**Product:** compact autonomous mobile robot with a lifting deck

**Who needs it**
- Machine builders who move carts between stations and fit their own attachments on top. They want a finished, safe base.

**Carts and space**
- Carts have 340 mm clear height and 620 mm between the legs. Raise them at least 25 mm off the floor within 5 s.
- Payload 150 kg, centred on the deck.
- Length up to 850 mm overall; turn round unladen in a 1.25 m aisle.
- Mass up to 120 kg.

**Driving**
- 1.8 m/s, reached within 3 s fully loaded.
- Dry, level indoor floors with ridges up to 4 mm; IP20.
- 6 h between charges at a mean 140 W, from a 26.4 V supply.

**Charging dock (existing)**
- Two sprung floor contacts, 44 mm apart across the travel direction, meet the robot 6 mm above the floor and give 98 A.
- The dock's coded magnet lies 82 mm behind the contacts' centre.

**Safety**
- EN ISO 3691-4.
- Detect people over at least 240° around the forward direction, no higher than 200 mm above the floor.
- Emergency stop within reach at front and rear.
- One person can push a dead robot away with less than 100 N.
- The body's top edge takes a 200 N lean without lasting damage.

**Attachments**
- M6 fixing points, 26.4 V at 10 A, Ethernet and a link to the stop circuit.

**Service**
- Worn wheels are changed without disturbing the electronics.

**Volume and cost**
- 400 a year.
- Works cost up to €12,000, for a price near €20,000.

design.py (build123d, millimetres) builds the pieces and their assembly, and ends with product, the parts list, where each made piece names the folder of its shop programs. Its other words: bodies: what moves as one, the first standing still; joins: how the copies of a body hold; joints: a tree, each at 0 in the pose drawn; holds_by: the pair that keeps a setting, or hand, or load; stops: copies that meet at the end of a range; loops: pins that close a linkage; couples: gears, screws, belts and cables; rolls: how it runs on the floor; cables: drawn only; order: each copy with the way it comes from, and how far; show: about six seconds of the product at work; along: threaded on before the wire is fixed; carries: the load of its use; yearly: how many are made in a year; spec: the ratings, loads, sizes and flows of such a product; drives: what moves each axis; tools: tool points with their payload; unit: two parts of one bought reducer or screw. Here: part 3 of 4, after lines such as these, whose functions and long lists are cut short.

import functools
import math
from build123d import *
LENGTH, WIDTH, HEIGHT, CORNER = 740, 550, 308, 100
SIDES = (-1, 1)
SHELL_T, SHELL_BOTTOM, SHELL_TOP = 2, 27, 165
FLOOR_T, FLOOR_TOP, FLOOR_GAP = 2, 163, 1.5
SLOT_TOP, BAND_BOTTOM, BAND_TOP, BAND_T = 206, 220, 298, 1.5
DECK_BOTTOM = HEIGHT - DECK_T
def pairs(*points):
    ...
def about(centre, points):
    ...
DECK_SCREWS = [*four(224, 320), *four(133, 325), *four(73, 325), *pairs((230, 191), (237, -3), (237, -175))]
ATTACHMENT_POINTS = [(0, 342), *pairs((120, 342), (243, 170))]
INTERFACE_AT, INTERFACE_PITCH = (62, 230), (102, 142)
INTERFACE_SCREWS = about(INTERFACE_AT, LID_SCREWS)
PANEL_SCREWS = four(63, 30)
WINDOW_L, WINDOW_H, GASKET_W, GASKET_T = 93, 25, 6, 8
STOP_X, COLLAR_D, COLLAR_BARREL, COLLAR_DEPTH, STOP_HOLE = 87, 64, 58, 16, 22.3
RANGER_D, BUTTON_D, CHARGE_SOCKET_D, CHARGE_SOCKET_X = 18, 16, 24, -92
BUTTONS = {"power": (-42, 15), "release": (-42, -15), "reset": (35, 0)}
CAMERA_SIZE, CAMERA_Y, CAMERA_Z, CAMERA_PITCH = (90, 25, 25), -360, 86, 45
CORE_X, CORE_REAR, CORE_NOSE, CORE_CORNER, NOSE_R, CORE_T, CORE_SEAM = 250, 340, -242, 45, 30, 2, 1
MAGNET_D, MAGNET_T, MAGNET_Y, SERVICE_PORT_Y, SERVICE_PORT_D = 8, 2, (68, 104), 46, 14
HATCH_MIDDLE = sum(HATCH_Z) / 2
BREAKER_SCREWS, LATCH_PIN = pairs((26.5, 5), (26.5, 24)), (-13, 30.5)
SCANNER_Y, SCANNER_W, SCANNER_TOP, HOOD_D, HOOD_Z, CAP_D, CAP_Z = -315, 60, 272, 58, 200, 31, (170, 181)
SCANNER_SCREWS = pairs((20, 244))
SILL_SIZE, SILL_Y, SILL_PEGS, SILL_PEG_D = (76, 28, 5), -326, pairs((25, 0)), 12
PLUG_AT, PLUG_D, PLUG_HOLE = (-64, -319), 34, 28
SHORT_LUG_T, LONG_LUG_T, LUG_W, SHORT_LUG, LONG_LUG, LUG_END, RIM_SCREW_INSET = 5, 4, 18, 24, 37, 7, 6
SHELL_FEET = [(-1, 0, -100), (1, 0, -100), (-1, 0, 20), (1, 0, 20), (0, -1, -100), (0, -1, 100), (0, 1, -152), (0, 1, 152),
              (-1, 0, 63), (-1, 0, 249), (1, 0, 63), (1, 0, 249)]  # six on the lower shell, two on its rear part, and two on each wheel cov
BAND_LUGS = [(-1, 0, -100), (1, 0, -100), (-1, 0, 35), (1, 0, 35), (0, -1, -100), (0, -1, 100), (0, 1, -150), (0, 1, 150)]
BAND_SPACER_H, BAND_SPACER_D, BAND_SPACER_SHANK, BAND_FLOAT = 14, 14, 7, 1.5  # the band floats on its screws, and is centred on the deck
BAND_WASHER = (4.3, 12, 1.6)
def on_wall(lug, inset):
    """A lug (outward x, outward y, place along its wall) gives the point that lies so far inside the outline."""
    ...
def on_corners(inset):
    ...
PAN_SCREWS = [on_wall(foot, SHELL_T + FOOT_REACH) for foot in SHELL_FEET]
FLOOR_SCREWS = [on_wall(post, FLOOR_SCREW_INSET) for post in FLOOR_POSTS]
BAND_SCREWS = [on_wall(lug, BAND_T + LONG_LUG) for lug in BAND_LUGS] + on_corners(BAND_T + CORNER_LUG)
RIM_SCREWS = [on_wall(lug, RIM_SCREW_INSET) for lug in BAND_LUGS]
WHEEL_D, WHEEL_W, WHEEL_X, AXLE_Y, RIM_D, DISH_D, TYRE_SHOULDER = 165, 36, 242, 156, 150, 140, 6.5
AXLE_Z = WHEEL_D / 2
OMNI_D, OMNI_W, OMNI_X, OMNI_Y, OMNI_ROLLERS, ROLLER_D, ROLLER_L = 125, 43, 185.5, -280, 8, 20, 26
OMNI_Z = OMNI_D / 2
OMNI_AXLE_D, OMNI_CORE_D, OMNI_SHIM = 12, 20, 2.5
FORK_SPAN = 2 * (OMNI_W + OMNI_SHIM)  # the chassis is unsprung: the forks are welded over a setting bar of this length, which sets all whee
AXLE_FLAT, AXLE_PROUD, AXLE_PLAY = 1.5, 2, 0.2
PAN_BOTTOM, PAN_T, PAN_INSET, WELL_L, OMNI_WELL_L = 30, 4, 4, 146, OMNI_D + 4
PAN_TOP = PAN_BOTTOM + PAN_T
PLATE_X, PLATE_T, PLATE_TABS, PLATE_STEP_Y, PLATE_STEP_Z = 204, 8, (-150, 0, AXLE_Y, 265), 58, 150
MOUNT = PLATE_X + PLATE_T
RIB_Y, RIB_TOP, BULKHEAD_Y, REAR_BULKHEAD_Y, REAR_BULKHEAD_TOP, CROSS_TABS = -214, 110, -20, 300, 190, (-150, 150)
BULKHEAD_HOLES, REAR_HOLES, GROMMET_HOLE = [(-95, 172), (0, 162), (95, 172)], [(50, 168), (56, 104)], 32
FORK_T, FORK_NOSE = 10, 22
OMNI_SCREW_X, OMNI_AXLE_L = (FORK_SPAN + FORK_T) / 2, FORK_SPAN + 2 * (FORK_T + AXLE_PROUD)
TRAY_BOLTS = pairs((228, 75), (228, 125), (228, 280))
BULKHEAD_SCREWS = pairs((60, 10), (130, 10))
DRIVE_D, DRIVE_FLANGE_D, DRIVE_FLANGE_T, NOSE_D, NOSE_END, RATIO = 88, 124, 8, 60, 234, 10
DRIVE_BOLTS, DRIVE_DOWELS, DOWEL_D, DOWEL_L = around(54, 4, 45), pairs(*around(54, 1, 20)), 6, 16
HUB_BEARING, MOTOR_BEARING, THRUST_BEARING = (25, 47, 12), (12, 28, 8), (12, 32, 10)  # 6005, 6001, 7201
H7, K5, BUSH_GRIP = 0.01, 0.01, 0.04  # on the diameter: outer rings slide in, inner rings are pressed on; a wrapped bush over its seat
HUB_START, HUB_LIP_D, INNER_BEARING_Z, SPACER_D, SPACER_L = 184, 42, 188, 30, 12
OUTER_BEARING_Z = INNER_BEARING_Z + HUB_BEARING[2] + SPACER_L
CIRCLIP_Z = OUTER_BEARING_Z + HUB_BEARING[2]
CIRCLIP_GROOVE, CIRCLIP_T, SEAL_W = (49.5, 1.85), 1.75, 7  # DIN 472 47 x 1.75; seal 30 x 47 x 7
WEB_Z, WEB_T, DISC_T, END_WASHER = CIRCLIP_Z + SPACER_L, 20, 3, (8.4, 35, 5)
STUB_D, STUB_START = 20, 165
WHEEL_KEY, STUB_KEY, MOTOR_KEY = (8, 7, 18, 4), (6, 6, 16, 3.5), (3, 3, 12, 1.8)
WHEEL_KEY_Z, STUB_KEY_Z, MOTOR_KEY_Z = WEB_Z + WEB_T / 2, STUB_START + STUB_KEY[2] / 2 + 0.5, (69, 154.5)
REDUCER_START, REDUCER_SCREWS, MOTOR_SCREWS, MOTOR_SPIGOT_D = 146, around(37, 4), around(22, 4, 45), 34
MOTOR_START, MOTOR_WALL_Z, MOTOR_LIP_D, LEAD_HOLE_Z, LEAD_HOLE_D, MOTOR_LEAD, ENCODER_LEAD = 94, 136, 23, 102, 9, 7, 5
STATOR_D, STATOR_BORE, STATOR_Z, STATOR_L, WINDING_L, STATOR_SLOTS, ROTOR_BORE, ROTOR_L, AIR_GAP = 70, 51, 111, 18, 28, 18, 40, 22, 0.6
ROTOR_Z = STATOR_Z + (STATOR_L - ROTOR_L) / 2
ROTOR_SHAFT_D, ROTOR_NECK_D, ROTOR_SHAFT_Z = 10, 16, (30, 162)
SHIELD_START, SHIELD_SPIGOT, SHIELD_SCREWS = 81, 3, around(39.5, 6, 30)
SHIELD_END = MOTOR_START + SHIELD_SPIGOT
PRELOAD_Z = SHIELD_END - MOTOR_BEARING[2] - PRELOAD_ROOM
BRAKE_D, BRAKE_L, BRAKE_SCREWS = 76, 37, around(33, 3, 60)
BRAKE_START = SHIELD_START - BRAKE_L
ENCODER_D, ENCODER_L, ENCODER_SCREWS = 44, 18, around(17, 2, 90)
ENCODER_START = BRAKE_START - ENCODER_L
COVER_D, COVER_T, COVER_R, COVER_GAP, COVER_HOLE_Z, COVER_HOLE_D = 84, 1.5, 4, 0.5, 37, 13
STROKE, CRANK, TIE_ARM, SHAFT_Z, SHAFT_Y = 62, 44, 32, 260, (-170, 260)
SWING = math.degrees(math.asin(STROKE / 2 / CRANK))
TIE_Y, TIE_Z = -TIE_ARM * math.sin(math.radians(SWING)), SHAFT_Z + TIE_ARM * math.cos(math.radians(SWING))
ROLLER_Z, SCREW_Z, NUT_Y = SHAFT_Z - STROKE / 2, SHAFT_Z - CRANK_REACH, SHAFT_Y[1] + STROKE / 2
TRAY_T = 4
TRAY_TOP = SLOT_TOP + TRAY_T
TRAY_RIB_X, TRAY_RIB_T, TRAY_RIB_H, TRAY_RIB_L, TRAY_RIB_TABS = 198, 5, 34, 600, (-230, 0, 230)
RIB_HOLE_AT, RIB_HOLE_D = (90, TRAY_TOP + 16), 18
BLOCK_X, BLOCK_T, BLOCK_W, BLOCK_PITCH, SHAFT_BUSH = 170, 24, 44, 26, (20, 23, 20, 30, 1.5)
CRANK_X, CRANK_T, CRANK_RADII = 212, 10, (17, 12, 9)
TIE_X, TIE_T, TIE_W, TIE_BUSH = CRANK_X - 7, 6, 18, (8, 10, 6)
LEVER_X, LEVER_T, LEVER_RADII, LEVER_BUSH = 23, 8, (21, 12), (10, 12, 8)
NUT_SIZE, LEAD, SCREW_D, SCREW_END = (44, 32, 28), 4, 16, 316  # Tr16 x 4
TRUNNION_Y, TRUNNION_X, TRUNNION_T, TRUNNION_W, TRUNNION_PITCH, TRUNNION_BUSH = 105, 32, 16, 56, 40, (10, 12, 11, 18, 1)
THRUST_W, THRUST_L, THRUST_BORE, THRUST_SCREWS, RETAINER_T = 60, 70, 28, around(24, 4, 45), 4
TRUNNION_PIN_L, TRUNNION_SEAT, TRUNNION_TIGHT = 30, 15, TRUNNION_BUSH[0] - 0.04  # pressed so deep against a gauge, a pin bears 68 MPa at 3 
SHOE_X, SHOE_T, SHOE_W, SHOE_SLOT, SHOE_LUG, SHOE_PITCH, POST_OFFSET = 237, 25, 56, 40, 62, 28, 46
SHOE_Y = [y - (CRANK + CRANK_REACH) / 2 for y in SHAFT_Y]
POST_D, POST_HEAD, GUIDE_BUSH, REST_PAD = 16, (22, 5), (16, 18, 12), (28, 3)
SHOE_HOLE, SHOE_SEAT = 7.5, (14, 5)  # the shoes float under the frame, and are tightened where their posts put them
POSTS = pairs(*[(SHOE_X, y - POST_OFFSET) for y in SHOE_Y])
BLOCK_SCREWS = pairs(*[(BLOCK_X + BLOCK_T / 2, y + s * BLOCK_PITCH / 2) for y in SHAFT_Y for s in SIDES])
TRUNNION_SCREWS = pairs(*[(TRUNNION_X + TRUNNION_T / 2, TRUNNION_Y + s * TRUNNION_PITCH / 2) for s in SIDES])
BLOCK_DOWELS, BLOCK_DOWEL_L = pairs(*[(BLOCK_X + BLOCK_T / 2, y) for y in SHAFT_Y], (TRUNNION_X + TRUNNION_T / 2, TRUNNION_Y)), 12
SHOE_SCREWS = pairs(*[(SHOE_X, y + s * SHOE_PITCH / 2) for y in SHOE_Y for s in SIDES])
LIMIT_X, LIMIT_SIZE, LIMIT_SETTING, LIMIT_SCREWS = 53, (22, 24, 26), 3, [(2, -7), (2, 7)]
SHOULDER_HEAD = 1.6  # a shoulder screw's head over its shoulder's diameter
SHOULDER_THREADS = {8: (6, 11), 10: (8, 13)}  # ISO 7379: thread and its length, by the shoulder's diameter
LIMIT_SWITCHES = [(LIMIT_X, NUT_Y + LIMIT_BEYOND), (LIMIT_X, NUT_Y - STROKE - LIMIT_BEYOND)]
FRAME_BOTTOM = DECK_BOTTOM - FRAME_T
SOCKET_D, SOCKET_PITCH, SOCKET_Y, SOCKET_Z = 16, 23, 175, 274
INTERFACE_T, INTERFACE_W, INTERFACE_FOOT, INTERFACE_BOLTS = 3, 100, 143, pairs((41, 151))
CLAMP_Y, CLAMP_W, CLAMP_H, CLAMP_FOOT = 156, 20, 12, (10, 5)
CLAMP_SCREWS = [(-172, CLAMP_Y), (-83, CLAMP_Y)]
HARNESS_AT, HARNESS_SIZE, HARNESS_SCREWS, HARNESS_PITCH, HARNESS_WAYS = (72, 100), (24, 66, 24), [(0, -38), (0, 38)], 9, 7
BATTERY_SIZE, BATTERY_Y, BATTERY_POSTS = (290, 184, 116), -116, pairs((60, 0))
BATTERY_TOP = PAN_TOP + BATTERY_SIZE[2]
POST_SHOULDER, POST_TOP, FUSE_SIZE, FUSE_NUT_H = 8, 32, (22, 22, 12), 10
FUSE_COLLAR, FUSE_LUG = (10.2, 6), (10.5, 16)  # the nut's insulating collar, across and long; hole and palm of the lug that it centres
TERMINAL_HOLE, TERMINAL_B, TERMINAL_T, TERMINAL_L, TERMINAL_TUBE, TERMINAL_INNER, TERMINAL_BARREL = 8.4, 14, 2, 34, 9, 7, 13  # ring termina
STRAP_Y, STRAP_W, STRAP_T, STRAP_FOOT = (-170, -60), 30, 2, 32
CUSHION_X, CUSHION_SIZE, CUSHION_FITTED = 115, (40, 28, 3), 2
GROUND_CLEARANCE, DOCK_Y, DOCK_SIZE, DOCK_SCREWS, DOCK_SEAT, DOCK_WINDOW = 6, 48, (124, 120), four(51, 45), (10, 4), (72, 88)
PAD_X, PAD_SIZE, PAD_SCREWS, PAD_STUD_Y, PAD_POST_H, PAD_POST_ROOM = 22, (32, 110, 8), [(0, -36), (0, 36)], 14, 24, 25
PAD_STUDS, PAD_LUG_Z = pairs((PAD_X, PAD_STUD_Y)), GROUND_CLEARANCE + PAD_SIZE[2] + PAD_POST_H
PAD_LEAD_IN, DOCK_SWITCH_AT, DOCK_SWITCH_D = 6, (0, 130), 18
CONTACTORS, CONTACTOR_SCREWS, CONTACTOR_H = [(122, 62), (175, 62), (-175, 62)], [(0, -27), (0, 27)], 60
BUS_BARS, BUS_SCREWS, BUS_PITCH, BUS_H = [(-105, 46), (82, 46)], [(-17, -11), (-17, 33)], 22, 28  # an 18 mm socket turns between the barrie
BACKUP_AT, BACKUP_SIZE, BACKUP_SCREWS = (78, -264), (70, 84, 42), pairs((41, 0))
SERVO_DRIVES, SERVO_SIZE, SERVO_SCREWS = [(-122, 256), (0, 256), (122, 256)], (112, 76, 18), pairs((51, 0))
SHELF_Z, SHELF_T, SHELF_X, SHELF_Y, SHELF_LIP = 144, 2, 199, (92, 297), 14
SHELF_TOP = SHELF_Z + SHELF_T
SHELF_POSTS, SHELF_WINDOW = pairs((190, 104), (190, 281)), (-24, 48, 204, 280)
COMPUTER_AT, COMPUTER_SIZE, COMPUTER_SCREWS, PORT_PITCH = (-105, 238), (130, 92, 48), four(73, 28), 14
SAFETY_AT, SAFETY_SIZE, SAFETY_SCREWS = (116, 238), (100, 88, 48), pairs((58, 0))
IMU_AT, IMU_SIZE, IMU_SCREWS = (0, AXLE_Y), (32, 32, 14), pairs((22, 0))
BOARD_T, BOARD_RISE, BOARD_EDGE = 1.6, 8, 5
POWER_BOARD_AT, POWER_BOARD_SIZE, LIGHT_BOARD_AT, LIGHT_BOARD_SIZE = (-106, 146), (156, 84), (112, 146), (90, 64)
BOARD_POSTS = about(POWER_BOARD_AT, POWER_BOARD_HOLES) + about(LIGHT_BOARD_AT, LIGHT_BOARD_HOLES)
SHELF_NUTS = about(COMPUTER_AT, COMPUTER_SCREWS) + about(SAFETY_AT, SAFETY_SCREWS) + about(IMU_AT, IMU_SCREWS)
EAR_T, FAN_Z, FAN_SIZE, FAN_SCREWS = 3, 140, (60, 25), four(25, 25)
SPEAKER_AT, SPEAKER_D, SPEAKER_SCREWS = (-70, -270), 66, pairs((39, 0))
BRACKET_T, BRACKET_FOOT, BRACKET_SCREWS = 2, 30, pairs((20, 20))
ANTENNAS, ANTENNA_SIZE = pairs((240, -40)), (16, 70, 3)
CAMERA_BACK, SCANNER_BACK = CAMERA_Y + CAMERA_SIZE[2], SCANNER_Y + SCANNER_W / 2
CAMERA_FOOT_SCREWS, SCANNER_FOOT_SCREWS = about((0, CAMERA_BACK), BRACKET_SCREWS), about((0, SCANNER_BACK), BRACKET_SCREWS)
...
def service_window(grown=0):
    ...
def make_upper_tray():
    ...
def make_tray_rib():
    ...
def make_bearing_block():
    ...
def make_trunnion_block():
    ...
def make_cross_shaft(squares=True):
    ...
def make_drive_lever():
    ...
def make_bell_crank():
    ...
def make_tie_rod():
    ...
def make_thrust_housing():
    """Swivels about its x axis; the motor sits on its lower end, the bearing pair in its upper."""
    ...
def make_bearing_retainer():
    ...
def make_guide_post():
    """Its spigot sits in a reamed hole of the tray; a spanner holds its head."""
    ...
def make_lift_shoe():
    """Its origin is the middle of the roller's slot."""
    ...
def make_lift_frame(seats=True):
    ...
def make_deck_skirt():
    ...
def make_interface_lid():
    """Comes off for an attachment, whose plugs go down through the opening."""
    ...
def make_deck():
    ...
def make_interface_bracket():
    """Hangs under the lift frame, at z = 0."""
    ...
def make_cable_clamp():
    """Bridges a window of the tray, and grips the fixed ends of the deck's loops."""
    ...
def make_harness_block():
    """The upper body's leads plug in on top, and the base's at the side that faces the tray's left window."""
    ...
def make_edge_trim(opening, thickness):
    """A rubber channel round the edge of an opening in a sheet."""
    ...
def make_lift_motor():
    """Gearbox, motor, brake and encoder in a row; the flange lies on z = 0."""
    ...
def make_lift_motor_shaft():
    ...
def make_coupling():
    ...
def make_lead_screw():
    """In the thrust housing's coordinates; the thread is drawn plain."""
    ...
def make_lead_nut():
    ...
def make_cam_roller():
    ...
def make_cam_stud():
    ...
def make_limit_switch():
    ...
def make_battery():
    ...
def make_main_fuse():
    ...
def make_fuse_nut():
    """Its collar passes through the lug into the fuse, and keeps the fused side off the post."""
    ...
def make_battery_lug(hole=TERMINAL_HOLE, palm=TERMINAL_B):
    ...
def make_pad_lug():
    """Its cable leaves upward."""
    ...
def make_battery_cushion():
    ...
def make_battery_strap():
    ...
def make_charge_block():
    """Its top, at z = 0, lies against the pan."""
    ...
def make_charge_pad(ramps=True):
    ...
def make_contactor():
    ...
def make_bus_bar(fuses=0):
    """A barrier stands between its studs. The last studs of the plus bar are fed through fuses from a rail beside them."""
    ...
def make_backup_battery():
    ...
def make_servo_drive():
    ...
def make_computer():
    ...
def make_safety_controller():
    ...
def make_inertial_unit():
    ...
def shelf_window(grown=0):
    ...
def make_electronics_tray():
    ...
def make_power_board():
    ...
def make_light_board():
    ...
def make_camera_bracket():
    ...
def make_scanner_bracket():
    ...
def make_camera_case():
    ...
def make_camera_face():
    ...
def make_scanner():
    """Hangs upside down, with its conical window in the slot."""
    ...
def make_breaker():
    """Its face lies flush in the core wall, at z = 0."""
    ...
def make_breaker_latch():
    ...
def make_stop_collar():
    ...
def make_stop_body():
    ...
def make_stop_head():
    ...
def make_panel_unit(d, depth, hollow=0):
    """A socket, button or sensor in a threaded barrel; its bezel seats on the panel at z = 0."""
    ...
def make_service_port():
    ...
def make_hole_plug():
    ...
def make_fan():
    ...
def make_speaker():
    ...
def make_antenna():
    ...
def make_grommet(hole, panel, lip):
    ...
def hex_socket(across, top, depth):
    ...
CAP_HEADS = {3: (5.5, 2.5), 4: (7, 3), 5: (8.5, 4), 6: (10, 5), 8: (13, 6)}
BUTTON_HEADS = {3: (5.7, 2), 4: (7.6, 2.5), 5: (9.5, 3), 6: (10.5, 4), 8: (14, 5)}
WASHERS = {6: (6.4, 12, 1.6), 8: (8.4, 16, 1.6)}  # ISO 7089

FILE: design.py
@functools.cache
def make_screw(standard, d, length):
    with BuildPart() as screw:
        rod(d, -length, 0)
        if standard == "ISO4762":
            head, key = CAP_HEADS[d]
            rod(head, 0, d)
            lead_in(screw, 0.1 * d, (head, d))
            hex_socket(key, d, 0.55 * d)
        elif standard == "ISO7380":
            head, key = BUTTON_HEADS[d]
            with BuildSketch(Plane.XZ):
                with BuildLine():
                    Polyline((0.26 * head, 0.55 * d), (0, 0.55 * d), (0, 0), (head / 2, 0), (head / 2, 0.08 * d))
                    RadiusArc((0.26 * head, 0.55 * d), (head / 2, 0.08 * d), 0.6 * head)
                make_face()
            revolve(axis=Axis.Z)
            hex_socket(key, 0.55 * d, 0.35 * d)
        else:
            with Locations((0, 0, -0.62 * d)):
                Cone(d / 2, 1.12 * d, 0.62 * d, align=UP)
            hex_socket(BUTTON_HEADS[d][1], 0, 0.4 * d)
        lead_in(screw, 0.1 * d, (d, -length))
    return screw.part


@functools.cache
def make_shoulder_screw(d, length):
    """ISO 7379; its shoulder seats on z = 0."""
    thread, thread_l = SHOULDER_THREADS[d]
    with BuildPart() as screw:
        rod(thread, -thread_l, 0)
        rod(d - 0.04, 0, length)
        rod(SHOULDER_HEAD * d, length, length + 0.7 * d)
        hex_socket(d / 2, length + 0.7 * d, 0.4 * d)
    return screw.part


@functools.cache
def make_nut(d, across, height, insert=0):
    with BuildPart() as nut:
        with BuildSketch():
            RegularPolygon(across / 2, 6, major_radius=False, rotation=30)
            holes(d, CENTRE)
        extrude(amount=height)
        if insert:
            rod(across - 0.5, height, height + insert)
            bore(d, height, height + insert)
    return nut.part


def make_standoff(height):
    with BuildPart() as post:
        with BuildSketch():
            RegularPolygon(5, 6, major_radius=False)
        extrude(amount=height)
        rod(4, -6, 0)
        bore(4, height - 12, height)
    return post.part


def make_dowel(length, d=DOWEL_D + K5):
    with BuildPart() as dowel:
        rod(d, 0, length)
        lead_in(dowel, 0.6, (d, 0), (d, length))
    return dowel.part


def make_magnet():
    with BuildPart() as magnet:
        rod(MAGNET_D, 0, MAGNET_T)
    return magnet.part


# Screws, shoulder screws and cam studs go in with medium threadlocker; the nuts on live parts lock by their inserts
SCREWS = {
    "Omni screw": ("ISO4762", 5, 20), "Drive bolt": ("ISO4762", 8, 16), "Wheel screw": ("ISO7380", 8, 25), "Reducer screw": ("ISO4762", 5, 45),
    "Motor screw": ("ISO4762", 4, 16), "Shield screw": ("ISO10642", 3, 20), "Brake screw": ("ISO4762", 4, 45), "Cover screw": ("ISO4762", 3, 25),
    "Strap screw": ("ISO7380", 4, 6), "Unit screw": ("ISO4762", 4, 8), "Charge block screw": ("ISO4762", 4, 16), "Pad screw": ("ISO10642", 5, 35), "Pad stud": ("ISO10642", 8, 45),
    "Fan screw": ("ISO4762", 4, 30), "Shelf screw": ("ISO7380", 4, 8), "Control screw": ("ISO4762", 4, 8), "Board screw": ("ISO4762", 3, 6),
    "Bracket screw": ("ISO7380", 4, 6), "Sensor screw": ("ISO7380", 3, 6), "Shell screw": ("ISO10642", 4, 8), "Floor screw": ("ISO7380", 4, 8),
    "Panel screw": ("ISO7380", 5, 8), "Breaker screw": ("ISO7380", 3, 8), "Band screw": ("ISO7380", 4, 25), "Rim screw": ("ISO4762", 4, 70),
    "Tray bolt": ("ISO4762", 8, 12), "Bulkhead screw": ("ISO4762", 4, 8), "Block screw": ("ISO7380", 6, 16), "Post screw": ("ISO7380", 8, 16),
    "Crank screw": ("ISO7380", 6, 14), "Thrust screw": ("ISO4762", 5, 80), "Limit screw": ("ISO4762", 3, 30), "Shoe screw": ("ISO7380", 6, 16),
    "Deck screw": ("ISO10642", 5, 12), "Attachment screw": ("ISO10642", 6, 12), "Interface screw": ("ISO10642", 4, 12), "Socket bracket screw": ("ISO4762", 4, 10), "Clamp screw": ("ISO7380", 4, 16),
    "Harness screw": ("ISO4762", 4, 8),
}


def screw(name):
    return make_screw(*SCREWS[name])


def level(points, z, up=True):
    return [Location((x, y, z), (0 if up else 180, 0, 0)) for x, y in points]


def outward(side, z, at=(0, 0)):
    """On a shaft whose z runs across the robot: so far from the middle, and pointing away from it."""
    return Location((*at, side * z), (0 if side > 0 else 180, 0, 0))


def lug_place(lug, inset, z):
    return place((*on_wall(lug, inset), z), x=(-lug[0], -lug[1], 0))


def key_place(key, d, z):
    return place((0, d / 2 - key[3], z), (0, 1, 0), (0, 0, 1))


DRIVES = [place((0, AXLE_Y, AXLE_Z), (side, 0, 0), (0, 1, 0)) for side in SIDES]
OMNIS = [sideways(side * OMNI_X, OMNI_Y, OMNI_Z) for side in SIDES]
CRANKS = [sideways(0, y, SHAFT_Z) * Rot(0, 0, SWING) for y in SHAFT_Y]
ACTUATOR = place((0, TRUNNION_Y, SCREW_Z), (0, 1, 0), (1, 0, 0))
NUT = ACTUATOR * Pos(0, 0, NUT_Y - TRUNNION_Y)
TIES = [sideways(inner_face(side, TIE_X, TIE_T), sum(SHAFT_Y) / 2 + TIE_Y, TIE_Z) for side in SIDES]
STOPS = [panel * Pos(STOP_X, 0, -COLLAR_DEPTH) for panel in PANELS]
BATTERY_LUGS = [Pos(x, BATTERY_Y, BATTERY_TOP + POST_SHOULDER + z) * Rot(0, 0, 90) for (x, _), z in zip(BATTERY_POSTS, (FUSE_SIZE[2], 0))]
PAD_LUGS = level(about((0, DOCK_Y), PAD_STUDS), PAD_LUG_Z)
SOCKETS = [place((INTERFACE_AT[0] + k * SOCKET_PITCH, SOCKET_Y, SOCKET_Z), (0, 1, 0), (1, 0, 0)) for k in (-1, 0, 1)]
BUTTON_PLACES = {name: PANELS[1] * Pos(*at) for name, at in BUTTONS.items()}
DOCK_SWITCH = Location((*DOCK_SWITCH_AT, PAN_BOTTOM), (180, 0, 0))
THRUST_Z = [THRUST_L / 2 - k * THRUST_BEARING[2] for k in (1, 2)]
BEARING_Z = {HUB_BEARING: (INNER_BEARING_Z, OUTER_BEARING_Z), MOTOR_BEARING: (MOTOR_WALL_Z, SHIELD_END - MOTOR_BEARING[2])}

if __name__ == "__main__":
    side_plate, top_strip, fork_plate, omni_axle, omni_wheel = make_side_plate(), make_top_strip(), make_fork_plate(), make_omni_axle(), make_omni_wheel()
    short_lug, long_lug, bell_crank, bearing_block, lift_shoe = make_short_lug(), make_long_lug(), make_bell_crank(), make_bearing_block(), make_lift_shoe()
    assembly = Compound(children=[
        Location((0, 0, PAN_BOTTOM)) * make_base_pan(),  # Base pan-1
        *[sideways(inner_face(s, PLATE_X, PLATE_T)) * side_plate for s in SIDES],  # Side plate
        *[p * top_strip for p in (Location((0, 0, SLOT_TOP), (0, 180, 0)), Pos(0, 0, SLOT_TOP - PLATE_T))],  # Top strip
        facing(0, BULKHEAD_Y + PAN_T, 0) * make_centre_bulkhead(),  # Centre bulkhead-1
        facing(0, REAR_BULKHEAD_Y + PAN_T, 0) * make_rear_bulkhead(),  # Rear bulkhead-1
        facing(0, RIB_Y + PAN_T, 0) * make_front_rib(),  # Front rib-1
        *[sideways(s * OMNI_X + inner_face(t, FORK_SPAN / 2, FORK_T)) * fork_plate for s in SIDES for t in SIDES],  # Fork plate
        *[facing(x, y + PAN_T, z) * make_grommet(GROMMET_HOLE, PAN_T, 3) for y, at in ((BULKHEAD_Y, BULKHEAD_HOLES), (REAR_BULKHEAD_Y, REAR_HOLES)) for x, z in at],  # Grommet

        *[o * omni_axle for o in OMNIS],  # Omni axle
        *[o * Pos(0, 0, t * OMNI_W / 2) * Rot(0, 0, (s > 0) * 180 / OMNI_ROLLERS) * omni_wheel for s, o in zip(SIDES, OMNIS) for t in SIDES],  # Omni wheel
        *[o * outward(t, 0) * make_sleeve(OMNI_AXLE_D, OMNI_CORE_D, OMNI_W) for o in OMNIS for t in SIDES],  # Omni bearing
        *[o * outward(t, OMNI_W) * make_sleeve(OMNI_AXLE_D + 0.1, 18, OMNI_SHIM) for o in OMNIS for t in SIDES],  # Omni spacer
        *[p * screw("Omni screw") for p in level([(s * OMNI_X + t * OMNI_SCREW_X, OMNI_Y) for s in SIDES for t in SIDES], OMNI_Z - OMNI_AXLE_D / 2 + AXLE_FLAT, False)],  # Omni screw

        *[d * make_hub_housing() for d in DRIVES],  # Hub housing
        *[d * Pos(0, 0, z) * make_outer_ring(HUB_BEARING) for d in DRIVES for z in BEARING_Z[HUB_BEARING]],  # Hub bearing outer
        *[d * Pos(0, 0, z) * make_inner_ring(HUB_BEARING) for d in DRIVES for z in BEARING_Z[HUB_BEARING]],  # Hub bearing inner
        *[d * Pos(0, 0, z + HUB_BEARING[2]) * make_bearing_spacer() for d in DRIVES for z in BEARING_Z[HUB_BEARING]],  # Bearing spacer
        *[d * Pos(0, 0, CIRCLIP_Z) * make_circlip() for d in DRIVES],  # Circlip
        *[d * Pos(0, 0, NOSE_END - SEAL_W) * make_shaft_seal() for d in DRIVES],  # Shaft seal
        *[d * make_wheel_shaft() for d in DRIVES],  # Wheel shaft
        *[d * key_place(WHEEL_KEY, HUB_BEARING[0], WHEEL_KEY_Z) * make_key(WHEEL_KEY, "B") for d in DRIVES],  # Wheel key
        *[d * key_place(STUB_KEY, STUB_D, STUB_KEY_Z) * make_key(STUB_KEY, "B") for d in DRIVES],  # Reducer key
        *[d * make_wheel_core() for d in DRIVES],  # Wheel core
        *[d * Pos(0, 0, WHEEL_X) * make_tyre() for d in DRIVES],  # Tyre
        *[d * Pos(0, 0, WEB_Z + WEB_T) * make_wheel_disc() for d in DRIVES],  # Wheel disc
        *[d * Pos(0, 0, WEB_Z + WEB_T + DISC_T) * make_sleeve(*END_WASHER) for d in DRIVES],  # End washer
        *[d * Pos(0, 0, WEB_Z + WEB_T + DISC_T + END_WASHER[2]) * screw("Wheel screw") for d in DRIVES],  # Wheel screw
        *[d * make_reducer_ring() for d in DRIVES],  # Reducer ring
        *[d * make_reducer_carrier() for d in DRIVES],  # Reducer carrier
        *[d * make_reducer_sun() for d in DRIVES],  # Reducer sun
        *[d * p * screw("Reducer screw") for d in DRIVES for p in level(REDUCER_SCREWS, MOUNT + DRIVE_FLANGE_T)],  # Reducer screw
        *[d * make_motor_housing() for d in DRIVES],  # Motor housing
        *[d * p * screw("Motor screw") for d in DRIVES for p in level(MOTOR_SCREWS, MOTOR_WALL_Z, False)],  # Motor screw
        *[d * Pos(0, 0, STATOR_Z) * make_stator_stack() for d in DRIVES],  # Stator stack
        *[d * Pos(0, 0, STATOR_Z) * make_stator_windings() for d in DRIVES],  # Stator windings
        *[d * Pos(0, 0, ROTOR_Z) * make_motor_rotor() for d in DRIVES],  # Motor rotor
        *[d * make_rotor_shaft() for d in DRIVES],  # Rotor shaft
        *[d * key_place(MOTOR_KEY, ROTOR_SHAFT_D, z) * make_key(MOTOR_KEY, "A") for d in DRIVES for z in MOTOR_KEY_Z],  # Motor key
        *[d * Pos(0, 0, z) * make_outer_ring(MOTOR_BEARING) for d in DRIVES for z in BEARING_Z[MOTOR_BEARING]],  # Motor bearing outer
        *[d * Pos(0, 0, z) * make_inner_ring(MOTOR_BEARING) for d in DRIVES for z in BEARING_Z[MOTOR_BEARING]],  # Motor bearing inner
        *[d * Pos(0, 0, PRELOAD_Z) * make_preload_washer() for d in DRIVES],  # Preload washer
        *[d * make_end_shield() for d in DRIVES],  # End shield
        *[d * p * screw("Shield screw") for d in DRIVES for p in level(SHIELD_SCREWS, SHIELD_START, False)],  # Shield screw
        *[d * make_brake_body() for d in DRIVES],  # Brake body
        *[d * make_brake_disc() for d in DRIVES],  # Brake disc
        *[d * p * screw("Brake screw") for d in DRIVES for p in level(BRAKE_SCREWS, BRAKE_START, False)],  # Brake screw
        *[d * make_encoder_body() for d in DRIVES],  # Encoder body
        *[d * make_encoder_hub() for d in DRIVES],  # Encoder hub
        *[d * Pos(0, 0, ENCODER_START) * make_brake_cover() for d in DRIVES],  # Brake cover
        *[d * p * screw("Cover screw") for d in DRIVES for p in level(ENCODER_SCREWS, ENCODER_START - COVER_T, False)],  # Cover screw
        *[d * place((DRIVE_D / 2, 0, LEAD_HOLE_Z), (-1, 0, 0)) * make_sleeve(MOTOR_LEAD, LEAD_HOLE_D + 0.3, 8, 13, 2) for d in DRIVES],  # Motor lead bush
        *[d * place((COVER_D / 2, 0, COVER_HOLE_Z), (-1, 0, 0)) * make_sleeve(ENCODER_LEAD, COVER_HOLE_D + 0.3, 3.5, 17, 2) for d in DRIVES],  # Encoder lead bush
        *[sideways(0, AXLE_Y, AXLE_Z) * Pos(*at, inner_face(s, PLATE_X, DOWEL_L)) * make_dowel(DOWEL_L) for s in SIDES for at in DRIVE_DOWELS],  # Dowel
        *[d * p * screw("Drive bolt") for d in DRIVES for p in level(DRIVE_BOLTS, MOUNT + DRIVE_FLANGE_T)],  # Drive bolt

        Location((0, BATTERY_Y, PAN_TOP)) * make_battery(),  # Battery-1

        Location((BATTERY_POSTS[0][0], BATTERY_Y, BATTERY_TOP + POST_SHOULDER)) * make_main_fuse(),  # Main fuse-1
        BATTERY_LUGS[0] * make_battery_lug(*FUSE_LUG),  # Fuse lug-1
        BATTERY_LUGS[1] * make_battery_lug(),  # Battery lug-1
        BATTERY_LUGS[0] * Pos(0, 0, TERMINAL_T) * make_fuse_nut(),  # Fuse nut-1
        *[p * Pos(0, 0, TERMINAL_T) * make_nut(8, 13, 6.8, 2.4) for p in (BATTERY_LUGS[1], *PAD_LUGS)],  # Terminal nut
        *[Pos(s * CUSHION_X, y, BATTERY_TOP + CUSHION_FITTED - CUSHION_SIZE[2]) * make_battery_cushion() for y in STRAP_Y for s in SIDES],  # Battery cushion
        *[Pos(0, y, PAN_TOP) * make_battery_strap() for y in STRAP_Y],  # Battery strap
        *[p * screw("Strap screw") for p in level(STRAP_BOLTS, PAN_TOP + STRAP_T)],  # Strap screw
        Location((0, DOCK_Y, PAN_BOTTOM)) * make_charge_block(),  # Charge block-1
        *[Pos(s * PAD_X, DOCK_Y, GROUND_CLEARANCE) * make_charge_pad() for s in SIDES],  # Charge pad
        *[p * screw("Pad screw") for p in level(about((0, DOCK_Y), PAD_BOLTS), GROUND_CLEARANCE, False)],  # Pad screw
        *[p * make_nut(5, 8, 4.7, 1.5) for p in level(about((0, DOCK_Y), PAD_BOLTS), PAN_BOTTOM)],  # Pad nut
        *[p * screw("Pad stud") for p in level(about((0, DOCK_Y), PAD_STUDS), GROUND_CLEARANCE, False)],  # Pad stud
        *[p * Pos(0, 0, -PAD_POST_H) * make_nut(8, 13, PAD_POST_H) for p in PAD_LUGS],  # Terminal post
        *[p * make_pad_lug() for p in PAD_LUGS],  # Pad lug
        *[p * screw("Charge block screw") for p in level(about((0, DOCK_Y), DOCK_SCREWS), GROUND_CLEARANCE + PAD_SIZE[2] + DOCK_SEAT[1], False)],  # Charge block screw
        DOCK_SWITCH * make_panel_unit(DOCK_SWITCH_D, 30),  # Dock switch-1
        DOCK_SWITCH * Pos(0, 0, -PAN_T - 4) * make_nut(DOCK_SWITCH_D, 24, 4),  # Dock switch nut-1
        *[p * make_contactor() for p in level(CONTACTORS, PAN_TOP)],  # Contactor
        Location((*BUS_BARS[0], PAN_TOP)) * make_bus_bar(fuses=3),  # Fuse block-1
        Location((*BUS_BARS[1], PAN_TOP)) * make_bus_bar(),  # Bus bar-1
        *[p * make_servo_drive() for p in level(SERVO_DRIVES, PAN_TOP)],  # Servo drive
        Location((*SPEAKER_AT, PAN_TOP)) * make_speaker(),  # Speaker-1
        Location((*BACKUP_AT, PAN_TOP)) * make_backup_battery(),  # Backup battery-1
        *[p * screw("Unit screw") for p in level(PAN_UNIT_SCREWS, PAN_TOP + EAR_T)],  # Unit screw
        facing(0, REAR_BULKHEAD_Y + PAN_T + FAN_SIZE[1], FAN_Z) * make_fan(),  # Fan-1
        *[facing(0, REAR_BULKHEAD_Y + PAN_T + FAN_SIZE[1], FAN_Z) * p * screw("Fan screw") for p in level(FAN_SCREWS, 0, False)],  # Fan screw
        *[p * make_standoff(SHELF_Z - PAN_TOP) for p in level(SHELF_POSTS, PAN_TOP)],  # Shelf post
        Location((0, 0, SHELF_Z)) * make_electronics_tray(),  # Electronics tray-1
        Location((0, 0, SHELF_Z)) * make_edge_trim(shelf_window, SHELF_T),  # Shelf trim-1
        *[p * screw("Shelf screw") for p in level(SHELF_POSTS, SHELF_TOP)],  # Shelf screw
        *[p * make_sleeve(4, 7.9, 2, 5.4, 0.9) for p in level(SHELF_NUTS, SHELF_Z, False)],  # Clinch nut
        *[p * make_sleeve(3, 4.2, BOARD_RISE) for p in level(BOARD_POSTS, SHELF_Z)],  # Board standoff
        Location((*COMPUTER_AT, SHELF_TOP)) * make_computer(),  # Computer-1
        Location((*SAFETY_AT, SHELF_TOP)) * make_safety_controller(),  # Safety controller-1
        Location((*IMU_AT, SHELF_TOP)) * make_inertial_unit(),  # Inertial unit-1
        *[p * screw("Control screw") for p in level(SHELF_NUTS, SHELF_TOP + EAR_T)],  # Control screw
        Location((*POWER_BOARD_AT, SHELF_Z + BOARD_RISE)) * make_power_board(),  # Power board-1
        Location((*LIGHT_BOARD_AT, SHELF_Z + BOARD_RISE)) * make_light_board(),  # Light board-1
        *[p * screw("Board screw") for p in level(BOARD_POSTS, SHELF_Z + BOARD_RISE + BOARD_T)],  # Board screw
        Location((0, CAMERA_BACK, PAN_TOP)) * make_camera_bracket(),  # Camera bracket-1
        facing(0, CAMERA_Y, CAMERA_Z) * make_camera_case(),  # Camera case-1
        facing(0, CAMERA_Y, CAMERA_Z) * make_camera_face(),  # Camera face-1
        Location((0, SCANNER_BACK, TRAY_TOP)) * make_scanner_bracket(),  # Scanner bracket-1
        Location((0, SCANNER_Y, 0)) * make_scanner(),  # Laser scanner-1
        *[p * screw("Bracket screw") for p in level(CAMERA_FOOT_SCREWS, PAN_TOP + BRACKET_T) + level(SCANNER_FOOT_SCREWS, TRAY_TOP + BRACKET_T)],  # Bracket screw
        *[place((x, y + BRACKET_T, z), (0, 1, 0)) * screw("Sensor screw") for y, at in ((CAMERA_BACK, pairs((CAMERA_PITCH / 2, CAMERA_Z))), (SCANNER_BACK, SCANNER_SCREWS)) for x, z in at],  # Sensor screw

        Location() * make_lower_shell(),  # Lower shell-1
        Location() * make_rear_lower_shell(),  # Rear lower shell-1
        *[sideways(inner_face(s, WIDTH / 2 - SHELL_T, SHELL_T)) * make_wheel_cover() for s in SIDES],  # Wheel cover
        *[lug_place(foot, SHELL_T, SHELL_BOTTOM) * make_shell_foot() for foot in SHELL_FEET],  # Shell foot
        *[p * Pos(x, y + math.copysign(SHORT_LUG, y), -SHELL_T - SHORT_LUG_T) * Rot(0, 0, -math.copysign(90, y)) * short_lug for p in PANELS for x, y in PANEL_SCREWS],  # Short lug
        *[lug_place(lug, BAND_T, TRAY_TOP + BAND_SPACER_H) * long_lug for lug in BAND_LUGS],  # Long lug
        *[place((x, y, TRAY_TOP + BAND_SPACER_H), x=(-math.copysign(1, x), -math.copysign(1, y), 0)) * make_corner_lug() for x, y in on_corners(BAND_T)],  # Corner lug
        *[p * screw("Shell screw") for p in level(PAN_SCREWS, SHELL_BOTTOM, False)],  # Shell screw
        PANELS[0] * make_front_panel(),  # Front panel-1
        PANELS[0] * Pos(0, 0, -SHELL_T - GASKET_T) * make_camera_gasket(),  # Camera gasket-1
        PANELS[1] * make_rear_panel(),  # Rear panel-1
        *[panel * p * screw("Panel screw") for panel in PANELS for p in level(PANEL_SCREWS, 0)],  # Panel screw
        *[p * Pos(STOP_X, 0, 0) * make_stop_collar() for p in PANELS],  # Stop collar
        *[p * Pos(STOP_X, 0, -SHELL_T - 4) * make_sleeve(COLLAR_BARREL, COLLAR_BARREL + 4, 4) for p in PANELS],  # Collar nut
        *[p * make_stop_body() for p in STOPS],  # Stop body
        *[p * make_stop_head() for p in STOPS],  # Stop head
        *[p * Pos(0, 0, -8) * make_sleeve(22, 29, 6) for p in STOPS],  # Stop nut
        PANELS[1] * make_panel_unit(RANGER_D, 30),  # Rear range sensor-1
        PANELS[1] * Pos(0, 0, -SHELL_T - 4) * make_nut(RANGER_D, 24, 4),  # Range sensor nut-1
        BUTTON_PLACES["power"] * make_panel_unit(BUTTON_D, 24),  # Power button-1
        BUTTON_PLACES["release"] * make_panel_unit(BUTTON_D, 24),  # Brake release button-1
        BUTTON_PLACES["reset"] * make_panel_unit(BUTTON_D, 24),  # Reset button-1
        PANELS[1] * Pos(CHARGE_SOCKET_X, 0, 0) * make_panel_unit(CHARGE_SOCKET_D, 24, 12),  # Charge socket-1
        PANELS[1] * Pos(CHARGE_SOCKET_X, 0, -SHELL_T - 4) * make_nut(CHARGE_SOCKET_D, 28, 4),  # Charge socket nut-1
        *[p * make_nut(SOCKET_D, 19, 4) for p in (*(b * Pos(0, 0, -SHELL_T - 4) for b in BUTTON_PLACES.values()), *(s * Pos(0, 0, -INTERFACE_T - 4) for s in SOCKETS))],  # Panel nut

        *[p * make_standoff(FLOOR_TOP - FLOOR_T - PAN_TOP) for p in level(FLOOR_SCREWS, PAN_TOP)],  # Floor post
        Location((0, 0, FLOOR_TOP - FLOOR_T)) * make_slot_floor(),  # Slot floor-1
        Location((0, 0, FLOOR_TOP - FLOOR_T)) * make_rear_slot_floor(),  # Rear slot floor-1
        *[p * screw("Floor screw") for p in level(FLOOR_SCREWS, FLOOR_TOP)],  # Floor screw
        Location() * make_front_core_wall(),  # Front core wall-1
        Location() * make_rear_core_wall(),  # Rear core wall-1
        sideways(CORE_T - CORE_X) * make_service_plate(),  # Service plate-1
        sideways(-CORE_X) * make_service_cover(),  # Service cover-1
        *[sideways(CORE_T - CORE_X, y, HATCH_MIDDLE) * make_magnet() for y in MAGNET_Y],  # Magnet
        sideways(CORE_T - CORE_X, SERVICE_PORT_Y, HATCH_MIDDLE) * make_service_port(),  # Service port-1
        BREAKER_WALL.location * make_breaker(),  # Battery breaker-1
        BREAKER_WALL.location * make_breaker_latch(),  # Breaker latch-1
        *[BREAKER_WALL.location * p * screw("Breaker screw") for p in level(BREAKER_SCREWS, 0)],  # Breaker screw
        *[place((s * CORE_X, AXLE_Y, AXLE_Z), (s, 0, 0), (0, s, 0)) * make_fender() for s in SIDES],  # Fender
        Location((0, SILL_Y, FLOOR_TOP)) * make_scanner_sill(),  # Scanner sill-1
        Location((*PLUG_AT, FLOOR_TOP)) * make_hole_plug(),  # Hole plug-1

        Location((0, 0, SLOT_TOP)) * make_upper_tray(),  # Upper tray-1
        *[sideways(inner_face(s, TRAY_RIB_X, TRAY_RIB_T)) * make_tray_rib() for s in SIDES],  # Tray rib
        *[sideways(0, *RIB_HOLE_AT) * outward(s, TRAY_RIB_X) * make_grommet(RIB_HOLE_D, TRAY_RIB_T, 0.5) for s in SIDES],  # Cable bushing
        *[p * make_edge_trim(service_window, TRAY_T) for p in (Location((0, 0, TRAY_TOP), (0, 180, 0)), Pos(0, 0, SLOT_TOP))],  # Tray trim
        Location((0, 0, TRAY_TOP)) * make_cable_clamp(),  # Cable clamp-1
        *[p * screw("Clamp screw") for p in level(CLAMP_SCREWS, TRAY_TOP + CLAMP_H)],  # Clamp screw
        Location((*HARNESS_AT, TRAY_TOP)) * make_harness_block(),  # Harness block-1
        *[p * screw("Harness screw") for p in level(about(HARNESS_AT, HARNESS_SCREWS), TRAY_TOP + EAR_T)],  # Harness screw
        *[p * screw("Tray bolt") for p in level(TRAY_BOLTS, TRAY_TOP)],  # Tray bolt
        *[p * screw("Bulkhead screw") for p in level(BULKHEAD_SCREWS, TRAY_TOP)],  # Bulkhead screw
        Location() * make_light_diffuser(),  # Light diffuser-1
        Location() * make_led_strip(),  # LED strip-1
        *[p * make_antenna() for p in level(ANTENNAS, TRAY_TOP)],  # Antenna
        *[p * make_sleeve(4 + BAND_FLOAT, BAND_SPACER_D, BAND_SPACER_H, BAND_SPACER_SHANK + 0.05, TRAY_T - 0.5) for p in level(BAND_SCREWS, TRAY_TOP)],  # Band spacer
        Location() * make_upper_band(),  # Upper band-1
        *[p * make_sleeve(*BAND_WASHER) for p in level(BAND_SCREWS, SLOT_TOP, False)],  # Band washer
        *[p * screw("Band screw") for p in level(BAND_SCREWS, SLOT_TOP - BAND_WASHER[2], False)],  # Band screw
        Location() * make_rim(),  # Rim-1
        *[p * screw("Rim screw") for p in level(RIM_SCREWS, TRAY_TOP + BAND_SPACER_H, False)],  # Rim screw

        *[place((s * (BLOCK_X + BLOCK_T), y, SHAFT_Z), (-s, 0, 0), (0, -s, 0)) * bearing_block for y in SHAFT_Y for s in SIDES],  # Bearing block
        *[c * outward(s, BLOCK_X) * make_bush(*SHAFT_BUSH) for c in CRANKS for s in SIDES],  # Shaft bush
        *[p * screw("Block screw") for p in level(BLOCK_SCREWS + TRUNNION_SCREWS, SLOT_TOP, False)],  # Block screw
        *[p * make_dowel(BLOCK_DOWEL_L) for p in level(BLOCK_DOWELS, SLOT_TOP)],  # Block dowel
        *[c * make_cross_shaft() for c in CRANKS],  # Cross shaft
        *[c * Pos(0, 0, inner_face(s, CRANK_X, CRANK_T)) * bell_crank for c in CRANKS for s in SIDES],  # Bell crank
        *[c * outward(s, CRANK_X + CRANK_T) * make_sleeve(6.4, 18, 1.6) for c in CRANKS for s in SIDES],  # Crank washer
        *[c * outward(s, CRANK_X + CRANK_T + 1.6) * screw("Crank screw") for c in CRANKS for s in SIDES],  # Crank screw
        *[c * outward(s, CRANK_X + CRANK_T, (-CRANK, 0)) * make_cam_stud() for c in CRANKS for s in SIDES],  # Cam stud
        *[c * outward(s, CRANK_X + CRANK_T, (-CRANK, 0)) * make_cam_roller() for c in CRANKS for s in SIDES],  # Cam roller
        *[c * outward(-s, -CRANK_X, (0, TIE_ARM)) * make_shoulder_screw(TIE_BUSH[0], 8) for c in CRANKS for s in SIDES],  # Tie pin
        *[t * make_tie_rod() for t in TIES],  # Tie rod
        *[t * Pos(y - sum(SHAFT_Y) / 2, 0, 0) * make_bush(*TIE_BUSH) for t in TIES for y in SHAFT_Y],  # Tie bush
        *[CRANKS[1] * Pos(0, 0, inner_face(s, LEVER_X, LEVER_T)) * make_drive_lever() for s in SIDES],  # Drive lever
        *[CRANKS[1] * outward(s, LEVER_X, (0, -CRANK)) * make_bush(*LEVER_BUSH) for s in SIDES],  # Lever bush
        NUT * make_lead_nut(),  # Lead nut-1
        *[sideways(0, NUT_Y, SCREW_Z) * outward(s, NUT_SIZE[0] / 2) * make_shoulder_screw(LEVER_BUSH[0], 10) for s in SIDES],  # Nut pin
        ACTUATOR * make_lead_screw(),  # Lead screw-1
        ACTUATOR * make_thrust_housing(),  # Thrust housing-1
        *[ACTUATOR * Pos(0, 0, z) * make_outer_ring(THRUST_BEARING) for z in THRUST_Z],  # Thrust bearing outer
        *[ACTUATOR * Pos(0, 0, z) * make_inner_ring(THRUST_BEARING) for z in THRUST_Z],  # Thrust bearing inner
        ACTUATOR * Pos(0, 0, THRUST_Z[1] - 5) * make_nut(THRUST_BEARING[0], 16, 5),  # Lock nut-1
        ACTUATOR * Pos(0, 0, -25) * make_coupling(),  # Coupling-1
        ACTUATOR * Pos(0, 0, THRUST_L / 2) * make_bearing_retainer(),  # Bearing retainer-1
        *[ACTUATOR * p * screw("Thrust screw") for p in level(THRUST_SCREWS, THRUST_L / 2 + RETAINER_T)],  # Thrust screw
        ACTUATOR * Pos(0, 0, -THRUST_L / 2) * make_lift_motor(),  # Lift motor-1
        ACTUATOR * Pos(0, 0, -THRUST_L / 2) * make_lift_motor_shaft(),  # Lift motor shaft-1
        *[place((s * (TRUNNION_X + TRUNNION_T), TRUNNION_Y, SCREW_Z), (-s, 0, 0), (0, -s, 0)) * make_trunnion_block() for s in SIDES],  # Trunnion block
        *[sideways(0, TRUNNION_Y, SCREW_Z) * outward(s, TRUNNION_X) * make_bush(*TRUNNION_BUSH) for s in SIDES],  # Trunnion bush
        *[sideways(0, TRUNNION_Y, SCREW_Z) * outward(s, THRUST_W / 2 - TRUNNION_SEAT) * make_dowel(TRUNNION_PIN_L, TRUNNION_BUSH[0] - 0.015) for s in SIDES],  # Trunnion pin
        *[p * make_limit_switch() for p in level(LIMIT_SWITCHES, TRAY_TOP)],  # Limit switch
        *[p * screw("Limit screw") for p in level(LIMIT_BOLTS, TRAY_TOP + LIMIT_SIZE[2])],  # Limit screw
        *[p * make_guide_post() for p in level(POSTS, TRAY_TOP)],  # Guide post
        *[p * make_sleeve(*WASHERS[8]) for p in level(POSTS, SLOT_TOP, False)],  # Post washer
        *[p * screw("Post screw") for p in level(POSTS, SLOT_TOP - WASHERS[8][2], False)],  # Post screw
        *[p * make_sleeve(POST_D + 0.5, *REST_PAD) for p in level(POSTS, TRAY_TOP)],  # Rest pad

        *[sideways(s * SHOE_X - SHOE_T / 2, y, ROLLER_Z) * lift_shoe for y in SHOE_Y for s in SIDES],  # Lift shoe
        *[p * make_bush(*GUIDE_BUSH) for p in level(POSTS, TRAY_TOP + REST_PAD[1])],  # Guide bush
        Location((0, 0, FRAME_BOTTOM)) * make_lift_frame(),  # Lift frame-1
        Location() * make_deck_skirt(),  # Deck skirt-1
        *[p * make_sleeve(*WASHERS[6]) for p in level(SHOE_SCREWS, DECK_BOTTOM - SHOE_SEAT[1])],  # Shoe washer
        *[p * screw("Shoe screw") for p in level(SHOE_SCREWS, DECK_BOTTOM - SHOE_SEAT[1] + WASHERS[6][2])],  # Shoe screw
        Location((0, 0, DECK_BOTTOM)) * make_deck(),  # Deck-1
        *[p * screw("Deck screw") for p in level(DECK_SCREWS, HEIGHT)],  # Deck screw
        *[p * screw("Attachment screw") for p in level(ATTACHMENT_POINTS, HEIGHT)],  # Attachment screw
        Location((INTERFACE_AT[0], 0, FRAME_BOTTOM)) * make_interface_bracket(),  # Interface bracket-1
        *[p * screw("Socket bracket screw") for p in level(about((INTERFACE_AT[0], 0), INTERFACE_BOLTS), FRAME_BOTTOM - INTERFACE_T, False)],  # Socket bracket screw
        Location((*INTERFACE_AT, DECK_BOTTOM)) * make_interface_lid(),  # Interface lid-1
        *[p * screw("Interface screw") for p in level(INTERFACE_SCREWS, HEIGHT)],  # Interface screw
        *[p * make_panel_unit(SOCKET_D, 18, 8) for p in SOCKETS],  # Attachment socket
    ])


def some(name, count, first=1):
    return [f"{name}-{k}" for k in range(first, first + count)]


def share(name, k, count=1):
    """The copies of a piece that belong to the k-th of several like units."""
    return some(name, count, k * count + 1)


def made(name, material, finish):
    return {name: {"folder": name.lower().replace(" ", "_"), "material": material, "finish": finish}}


def bought(name, sold_as, material, finish, grams, *threads, **more):
    return {name: {"bought": sold_as, "material": material, "finish": finish, "grams": grams, **({"threads": list(threads)} if threads else {}), **more}}


def thread(d, pitch, start, end, male=False):
    return {"male": male, "d": d, "pitch": pitch, "from": list(start), "to": list(end)}


def upright(d, pitch, z0, z1, at=CENTRE, male=False):
    return [thread(d, pitch, (x, y, z0), (x, y, z1), male) for x, y in at]


def put(copies, way=None, travel=60, **more):
    return {"put": [copies] if isinstance(copies, str) else copies, **({"from": list(way), "travel": travel} if way else {}), **more}


def group(name, *steps):
    return {"group": name, "steps": list(steps)}


def joined(how, firsts, seconds):
    """Each of the first copies to its own second one, or all of them to one."""
    return [[a, b, how] for a, b in zip(firsts, [seconds] * len(firsts) if isinstance(seconds, str) else seconds)]


def twice(copies):
    return [c for c in copies for _ in SIDES]


ABOVE, BELOW, FRONT, REAR = (0, 0, 1), (0, 0, -1), (0, -1, 0), (0, 1, 0)
HANDS, ENDS = ("right", "left"), ("front", "rear")
STEEL, ALLOY, SHEET_ALLOY, STAINLESS = "mild steel S235", "aluminium 6061-T6", "aluminium 5052-H32", "stainless steel 304"
BLACK, BRUSHED = "#1c1c1e paint", "brushed stainless steel"
MOTOR_NAME = "frameless torque motor 70 x 18, bore 40, 24 V, 1.25 N m, 3.5 N m peak, 13 A, 36 A peak, Hall sensors"
REDUCER_NAME = "planetary reducer 88 mm, 10:1, 20 N m, 40 N m peak, keyed bores"
BRAKE_NAME = "spring-applied brake 2 N m, 24 V 15 W, bore 10, with encoder threads"
ENCODER_NAME = "hollow shaft safety encoder 44 mm with clamp hub, 5 V, two channels, 4096 steps"
OMNI_NAME = "double omni wheel 125 x 43, 16 antistatic rollers, sealed ball bearings, 100 kg"
LIFT_MOTOR_NAME = "planetary gear motor 56 mm, brushless 24 V 120 W, 13:1, 230 rpm, 4 N m, brake and encoder"
LEAD_NAME = "lead screw Tr16x4 with machined end and bronze trunnion nut, 3 kN"
STOP_NAME = "emergency stop button 22 mm, 30 mm head, one-piece body, latching, 2 NC 24 V 2 A"
COLLAR_NAME = "recessed yellow shroud 64 mm with ring nut, for a 22 mm stop button"
CAMERA_NAME = "stereo depth camera 90 x 25 x 25, USB 3, 5 V 2 W"
BREAKER_NAME = "battery circuit breaker switch 48 V 125 A with lockout latch"
FOLLOWER_NAME = "cam follower 22 x 12, needle bearing, short stud M10 x 10"
THRUST_NAME = "angular contact ball bearing 7201 B, 12 x 32 x 10, sealed, paired back to back"

PIECES = {
    **{name: piece for n in ("Base pan", "Side plate", "Top strip", "Centre bulkhead", "Rear bulkhead", "Front rib", "Fork plate", "Slot floor", "Rear slot floor",
                             "Front core wall", "Rear core wall", "Service plate", "Service cover", "Camera bracket", "Scanner bracket") for name, piece in made(n, STEEL, BLACK).items()},
    **{name: piece for n in ("Upper tray", "Tray rib") for name, piece in made(n, "structural steel S355", BLACK).items()},
    **{name: piece for n in ("Lower shell", "Rear lower shell", "Wheel cover", "Upper band", "Front panel", "Rear panel", "Short lug", "Long lug", "Corner lug", "Shell foot") for name, piece in made(n, STAINLESS, BRUSHED).items()},
    **{name: piece for n in ("Battery strap", "Bearing retainer", "Interface bracket") for name, piece in made(n, STEEL, "zinc steel").items()},
    **{name: piece for n in ("Cross shaft", "Drive lever", "Bell crank", "Tie rod") for name, piece in made(n, "structural steel S355", "zinc steel").items()},
    **{name: piece for n in ("Wheel shaft", "Rotor shaft", "Bearing spacer", "Omni axle", "Guide post") for name, piece in made(n, "steel C45", "steel").items()},
    **{name: piece for n in ("Wheel core", "End shield", "Bearing block", "Trunnion block", "Thrust housing") for name, piece in made(n, ALLOY, "aluminium").items()},
    **{name: piece for n in ("Hub housing", "Motor housing") for name, piece in made(n, ALLOY, "black anodised aluminium").items()},
    **made("Deck", ALLOY, BLACK),
    **made("Interface lid", ALLOY, BLACK),
    **{name: piece for n in ("Lift frame", "Deck skirt", "Wheel disc") for name, piece in made(n, SHEET_ALLOY, BLACK).items()},
    **made("Electronics tray", SHEET_ALLOY, "aluminium"),
    **made("Brake cover", "aluminium 1050-H14", "aluminium"),
    **made("Lift shoe", "steel C45", "blackened steel"),
    **made("Rim", "aluminium 6063-T6", "polished aluminium"),
    **made("Tyre", "TPU", "#3a3a3c rubber"),
    **made("Light diffuser", "acrylic", "white plastic"),
    **made("Camera gasket", "foam", "black foam"),
    **made("Fender", "PA12", "#1c1c1e plastic"),
    **made("Cable clamp", "PA12", "#1c1c1e plastic"),
    **made("Scanner sill", "PA12", "#2c2c2e plastic"),
    **made("Charge block", "acetal (POM)", "black plastic"),
    **made("Charge pad", "copper", "nickel"),
    **made("Power board", "FR4", "green"),
    **made("Light board", "FR4", "green"),
    **{name: {"bought": f"{standard} M{d}x{length}"} for name, (standard, d, length) in SCREWS.items()},
    **{name: {"bought": "{} M{}x{}".format(*SCREWS[name]), "finish": "blackened steel"} for name in ("Deck screw", "Attachment screw", "Interface screw", "Floor screw", "Wheel screw")},
    **{f"{name} bearing {ring}": {"bought": f"BEARING {number}"} for name, number in (("Hub", 6005), ("Motor", 6001)) for ring in ("inner", "outer")},
    **bought("Thrust bearing inner", THRUST_NAME, "bearing steel", "steel", 11),
    **bought("Thrust bearing outer", THRUST_NAME, "bearing steel", "steel", 25),
    "Pad stud": {"bought": "{} M{}x{}".format(*SCREWS["Pad stud"]), "material": "brass", "finish": "brass"},
    **{name: {"bought": "{} M{}x{}".format(*SCREWS[name]), "finish": "stainless steel"} for name in ("Panel screw", "Breaker screw")},
    "Dowel": {"bought": f"ISO2338 {DOWEL_D}x{DOWEL_L}"},
    "Block dowel": {"bought": f"ISO2338 {DOWEL_D}x{BLOCK_DOWEL_L}"},
    "Pad nut": {"bought": "ISO7040 M5"},
    "Post washer": {"bought": "ISO7089 M8"},
    "Shoe washer": {"bought": "ISO7089 M6"},
    "Terminal nut": {"bought": "ISO7040 M8"},
    "Clinch nut": {"bought": "CLINCH M4"},
    "Board standoff": {"bought": f"STANDOFF M3x{BOARD_RISE}"},
    "Magnet": {"bought": f"MAGNET {MAGNET_D}x{MAGNET_T}"},
    **bought("Omni wheel", OMNI_NAME, "PA6", "#2a2a2c plastic", 300),
    **bought("Omni bearing", OMNI_NAME, "steel", "steel", 60),
    **bought("Omni spacer", "spacer ring 12 x 18 x 2.5", "steel", "zinc steel", 3),
    **bought("Circlip", "bore circlip DIN 472 47 x 1.75, groove 49.5 x 1.85", "spring steel", "blackened steel", 7, flexible=True),
    **bought("Preload washer", "three-wave spring washer 21 x 27 x 0.3 for a 6001 bearing, 2.4 high free, 47 N at 1.5", "spring steel", "blackened steel", 0.5, flexible=True),
    **bought("End washer", "hardened shaft end washer 8.4 x 35 x 5", "steel", "blackened steel", 36),
    **bought("Shaft seal", "rotary shaft seal 30 x 47 x 7, type A, nbr", "rubber NBR", "black rubber", 12),
    **{name: piece for n, form, key in (("Wheel key", "B", WHEEL_KEY), ("Reducer key", "B", STUB_KEY), ("Motor key", "A", MOTOR_KEY))
       for name, piece in bought(n, "parallel key DIN6885 {} {} x {} x {}, steel C45".format(form, *key), "steel C45", "steel", round(key[0] * key[1] * key[2] / 140, 1)).items()},
    **bought("Reducer ring", REDUCER_NAME, "steel", "steel", 950, *upright(4, 0.7, REDUCER_START, REDUCER_START + 10, MOTOR_SCREWS), *upright(5, 0.8, HUB_START, HUB_START - 12, REDUCER_SCREWS)),
    **bought("Reducer carrier", REDUCER_NAME, "steel", "steel", 380),
    **bought("Reducer sun", REDUCER_NAME, "steel", "steel", 80),
    **bought("Stator stack", MOTOR_NAME, "laminated silicon steel", "steel", 161),
    **bought("Stator windings", MOTOR_NAME, "copper, potted", "copper", 113),
    **bought("Motor rotor", MOTOR_NAME, "steel ring with neodymium magnets", "nickel", 113),
    **bought("Brake body", BRAKE_NAME, "steel", "zinc steel", 764, *upright(3, 0.5, BRAKE_START, BRAKE_START + 8, ENCODER_SCREWS)),
    **bought("Brake disc", BRAKE_NAME, "steel hub, aluminium disc with linings", "black linings", 53),
    **bought("Encoder body", ENCODER_NAME, "aluminium", "black plastic", 55),
    **bought("Encoder hub", ENCODER_NAME, "stainless steel", "steel", 15),

    **bought("Battery", "lithium battery pack 26.4 V 40 Ah, 100 A, steel case, with protection board and thermistor", "steel", "#2f4f7f paint", 13500,
             *upright(8, 1.25, BATTERY_SIZE[2] + POST_SHOULDER, BATTERY_SIZE[2] + POST_TOP, BATTERY_POSTS, True)),
    **bought("Main fuse", "battery terminal fuse 58 V 125 A", "ceramic", "white plastic", 25),
    **bought("Fuse nut", "insulating collar nut M8 for a terminal fuse", "steel in PA6", "red plastic", 8, *upright(8, 1.25, 0, FUSE_NUT_H)),
    **bought("Battery lug", "bare ring terminal 25 mm2, M8", "copper, tinned", "tin", 6.6),
    **bought("Fuse lug", "bare ring terminal 25 mm2, M10", "copper, tinned", "tin", 7),
    **bought("Backup battery", "NiMH backup unit 24 V 0.8 Ah, 3 A, with its own charger, thermistor and fuse", "ABS", "dark grey plastic", 380),
    **bought("Pad lug", "right-angle ring terminal 25 mm2, M8", "copper", "tin", 8),
    **bought("Terminal post", "brass coupling nut DIN 6334 M8 x 24", "brass", "brass", 20, *upright(8, 1.25, 0, PAD_POST_H)),
    **bought("Battery cushion", "self-adhesive foam pad 40 x 28 x 3", "foam", "black foam", 0.5),
    **bought("Fuse block", "fused distribution block 58 V 150 A with barriers: two direct studs, and three through fuses of 80, 30 and 30 A", "copper", "red plastic", 300),
    **bought("Battery breaker", BREAKER_NAME, "PA6", "#1c1c1e plastic", 180, *upright(3, 0.5, -CORE_T, -CORE_T - 8, BREAKER_SCREWS)),
    **bought("Breaker latch", BREAKER_NAME, "stainless steel", "chrome", 6),
    **bought("Contactor", "sealed DC contactor 48 V 150 A, coil 24 V 3 W, with monitor contact", "PA6", "black plastic", 190),
    **bought("Bus bar", "insulated terminal bus bar 150 A with barriers, five studs", "copper", "black plastic", 160),
    **bought("Servo drive", "brushless servo drive 24 V 20 A, 40 A peak, CAN, separate logic supply, safe torque off, brake output behind a diode", "aluminium", "#3a5a8c paint", 280),
    **bought("Computer", "fanless computer 12 V 25 W with Wi-Fi, Ethernet, USB, CAN, ignition input and hold output", "aluminium", "dark grey paint", 900),
    **bought("Safety controller", "two-channel safety controller 24 V 6 W with speed and direction monitor and relay outputs", "PC", "#e8c020 plastic", 420),
    **bought("Inertial unit", "six-axis inertial sensor 5 V 0.5 W", "aluminium", "orange paint", 30),
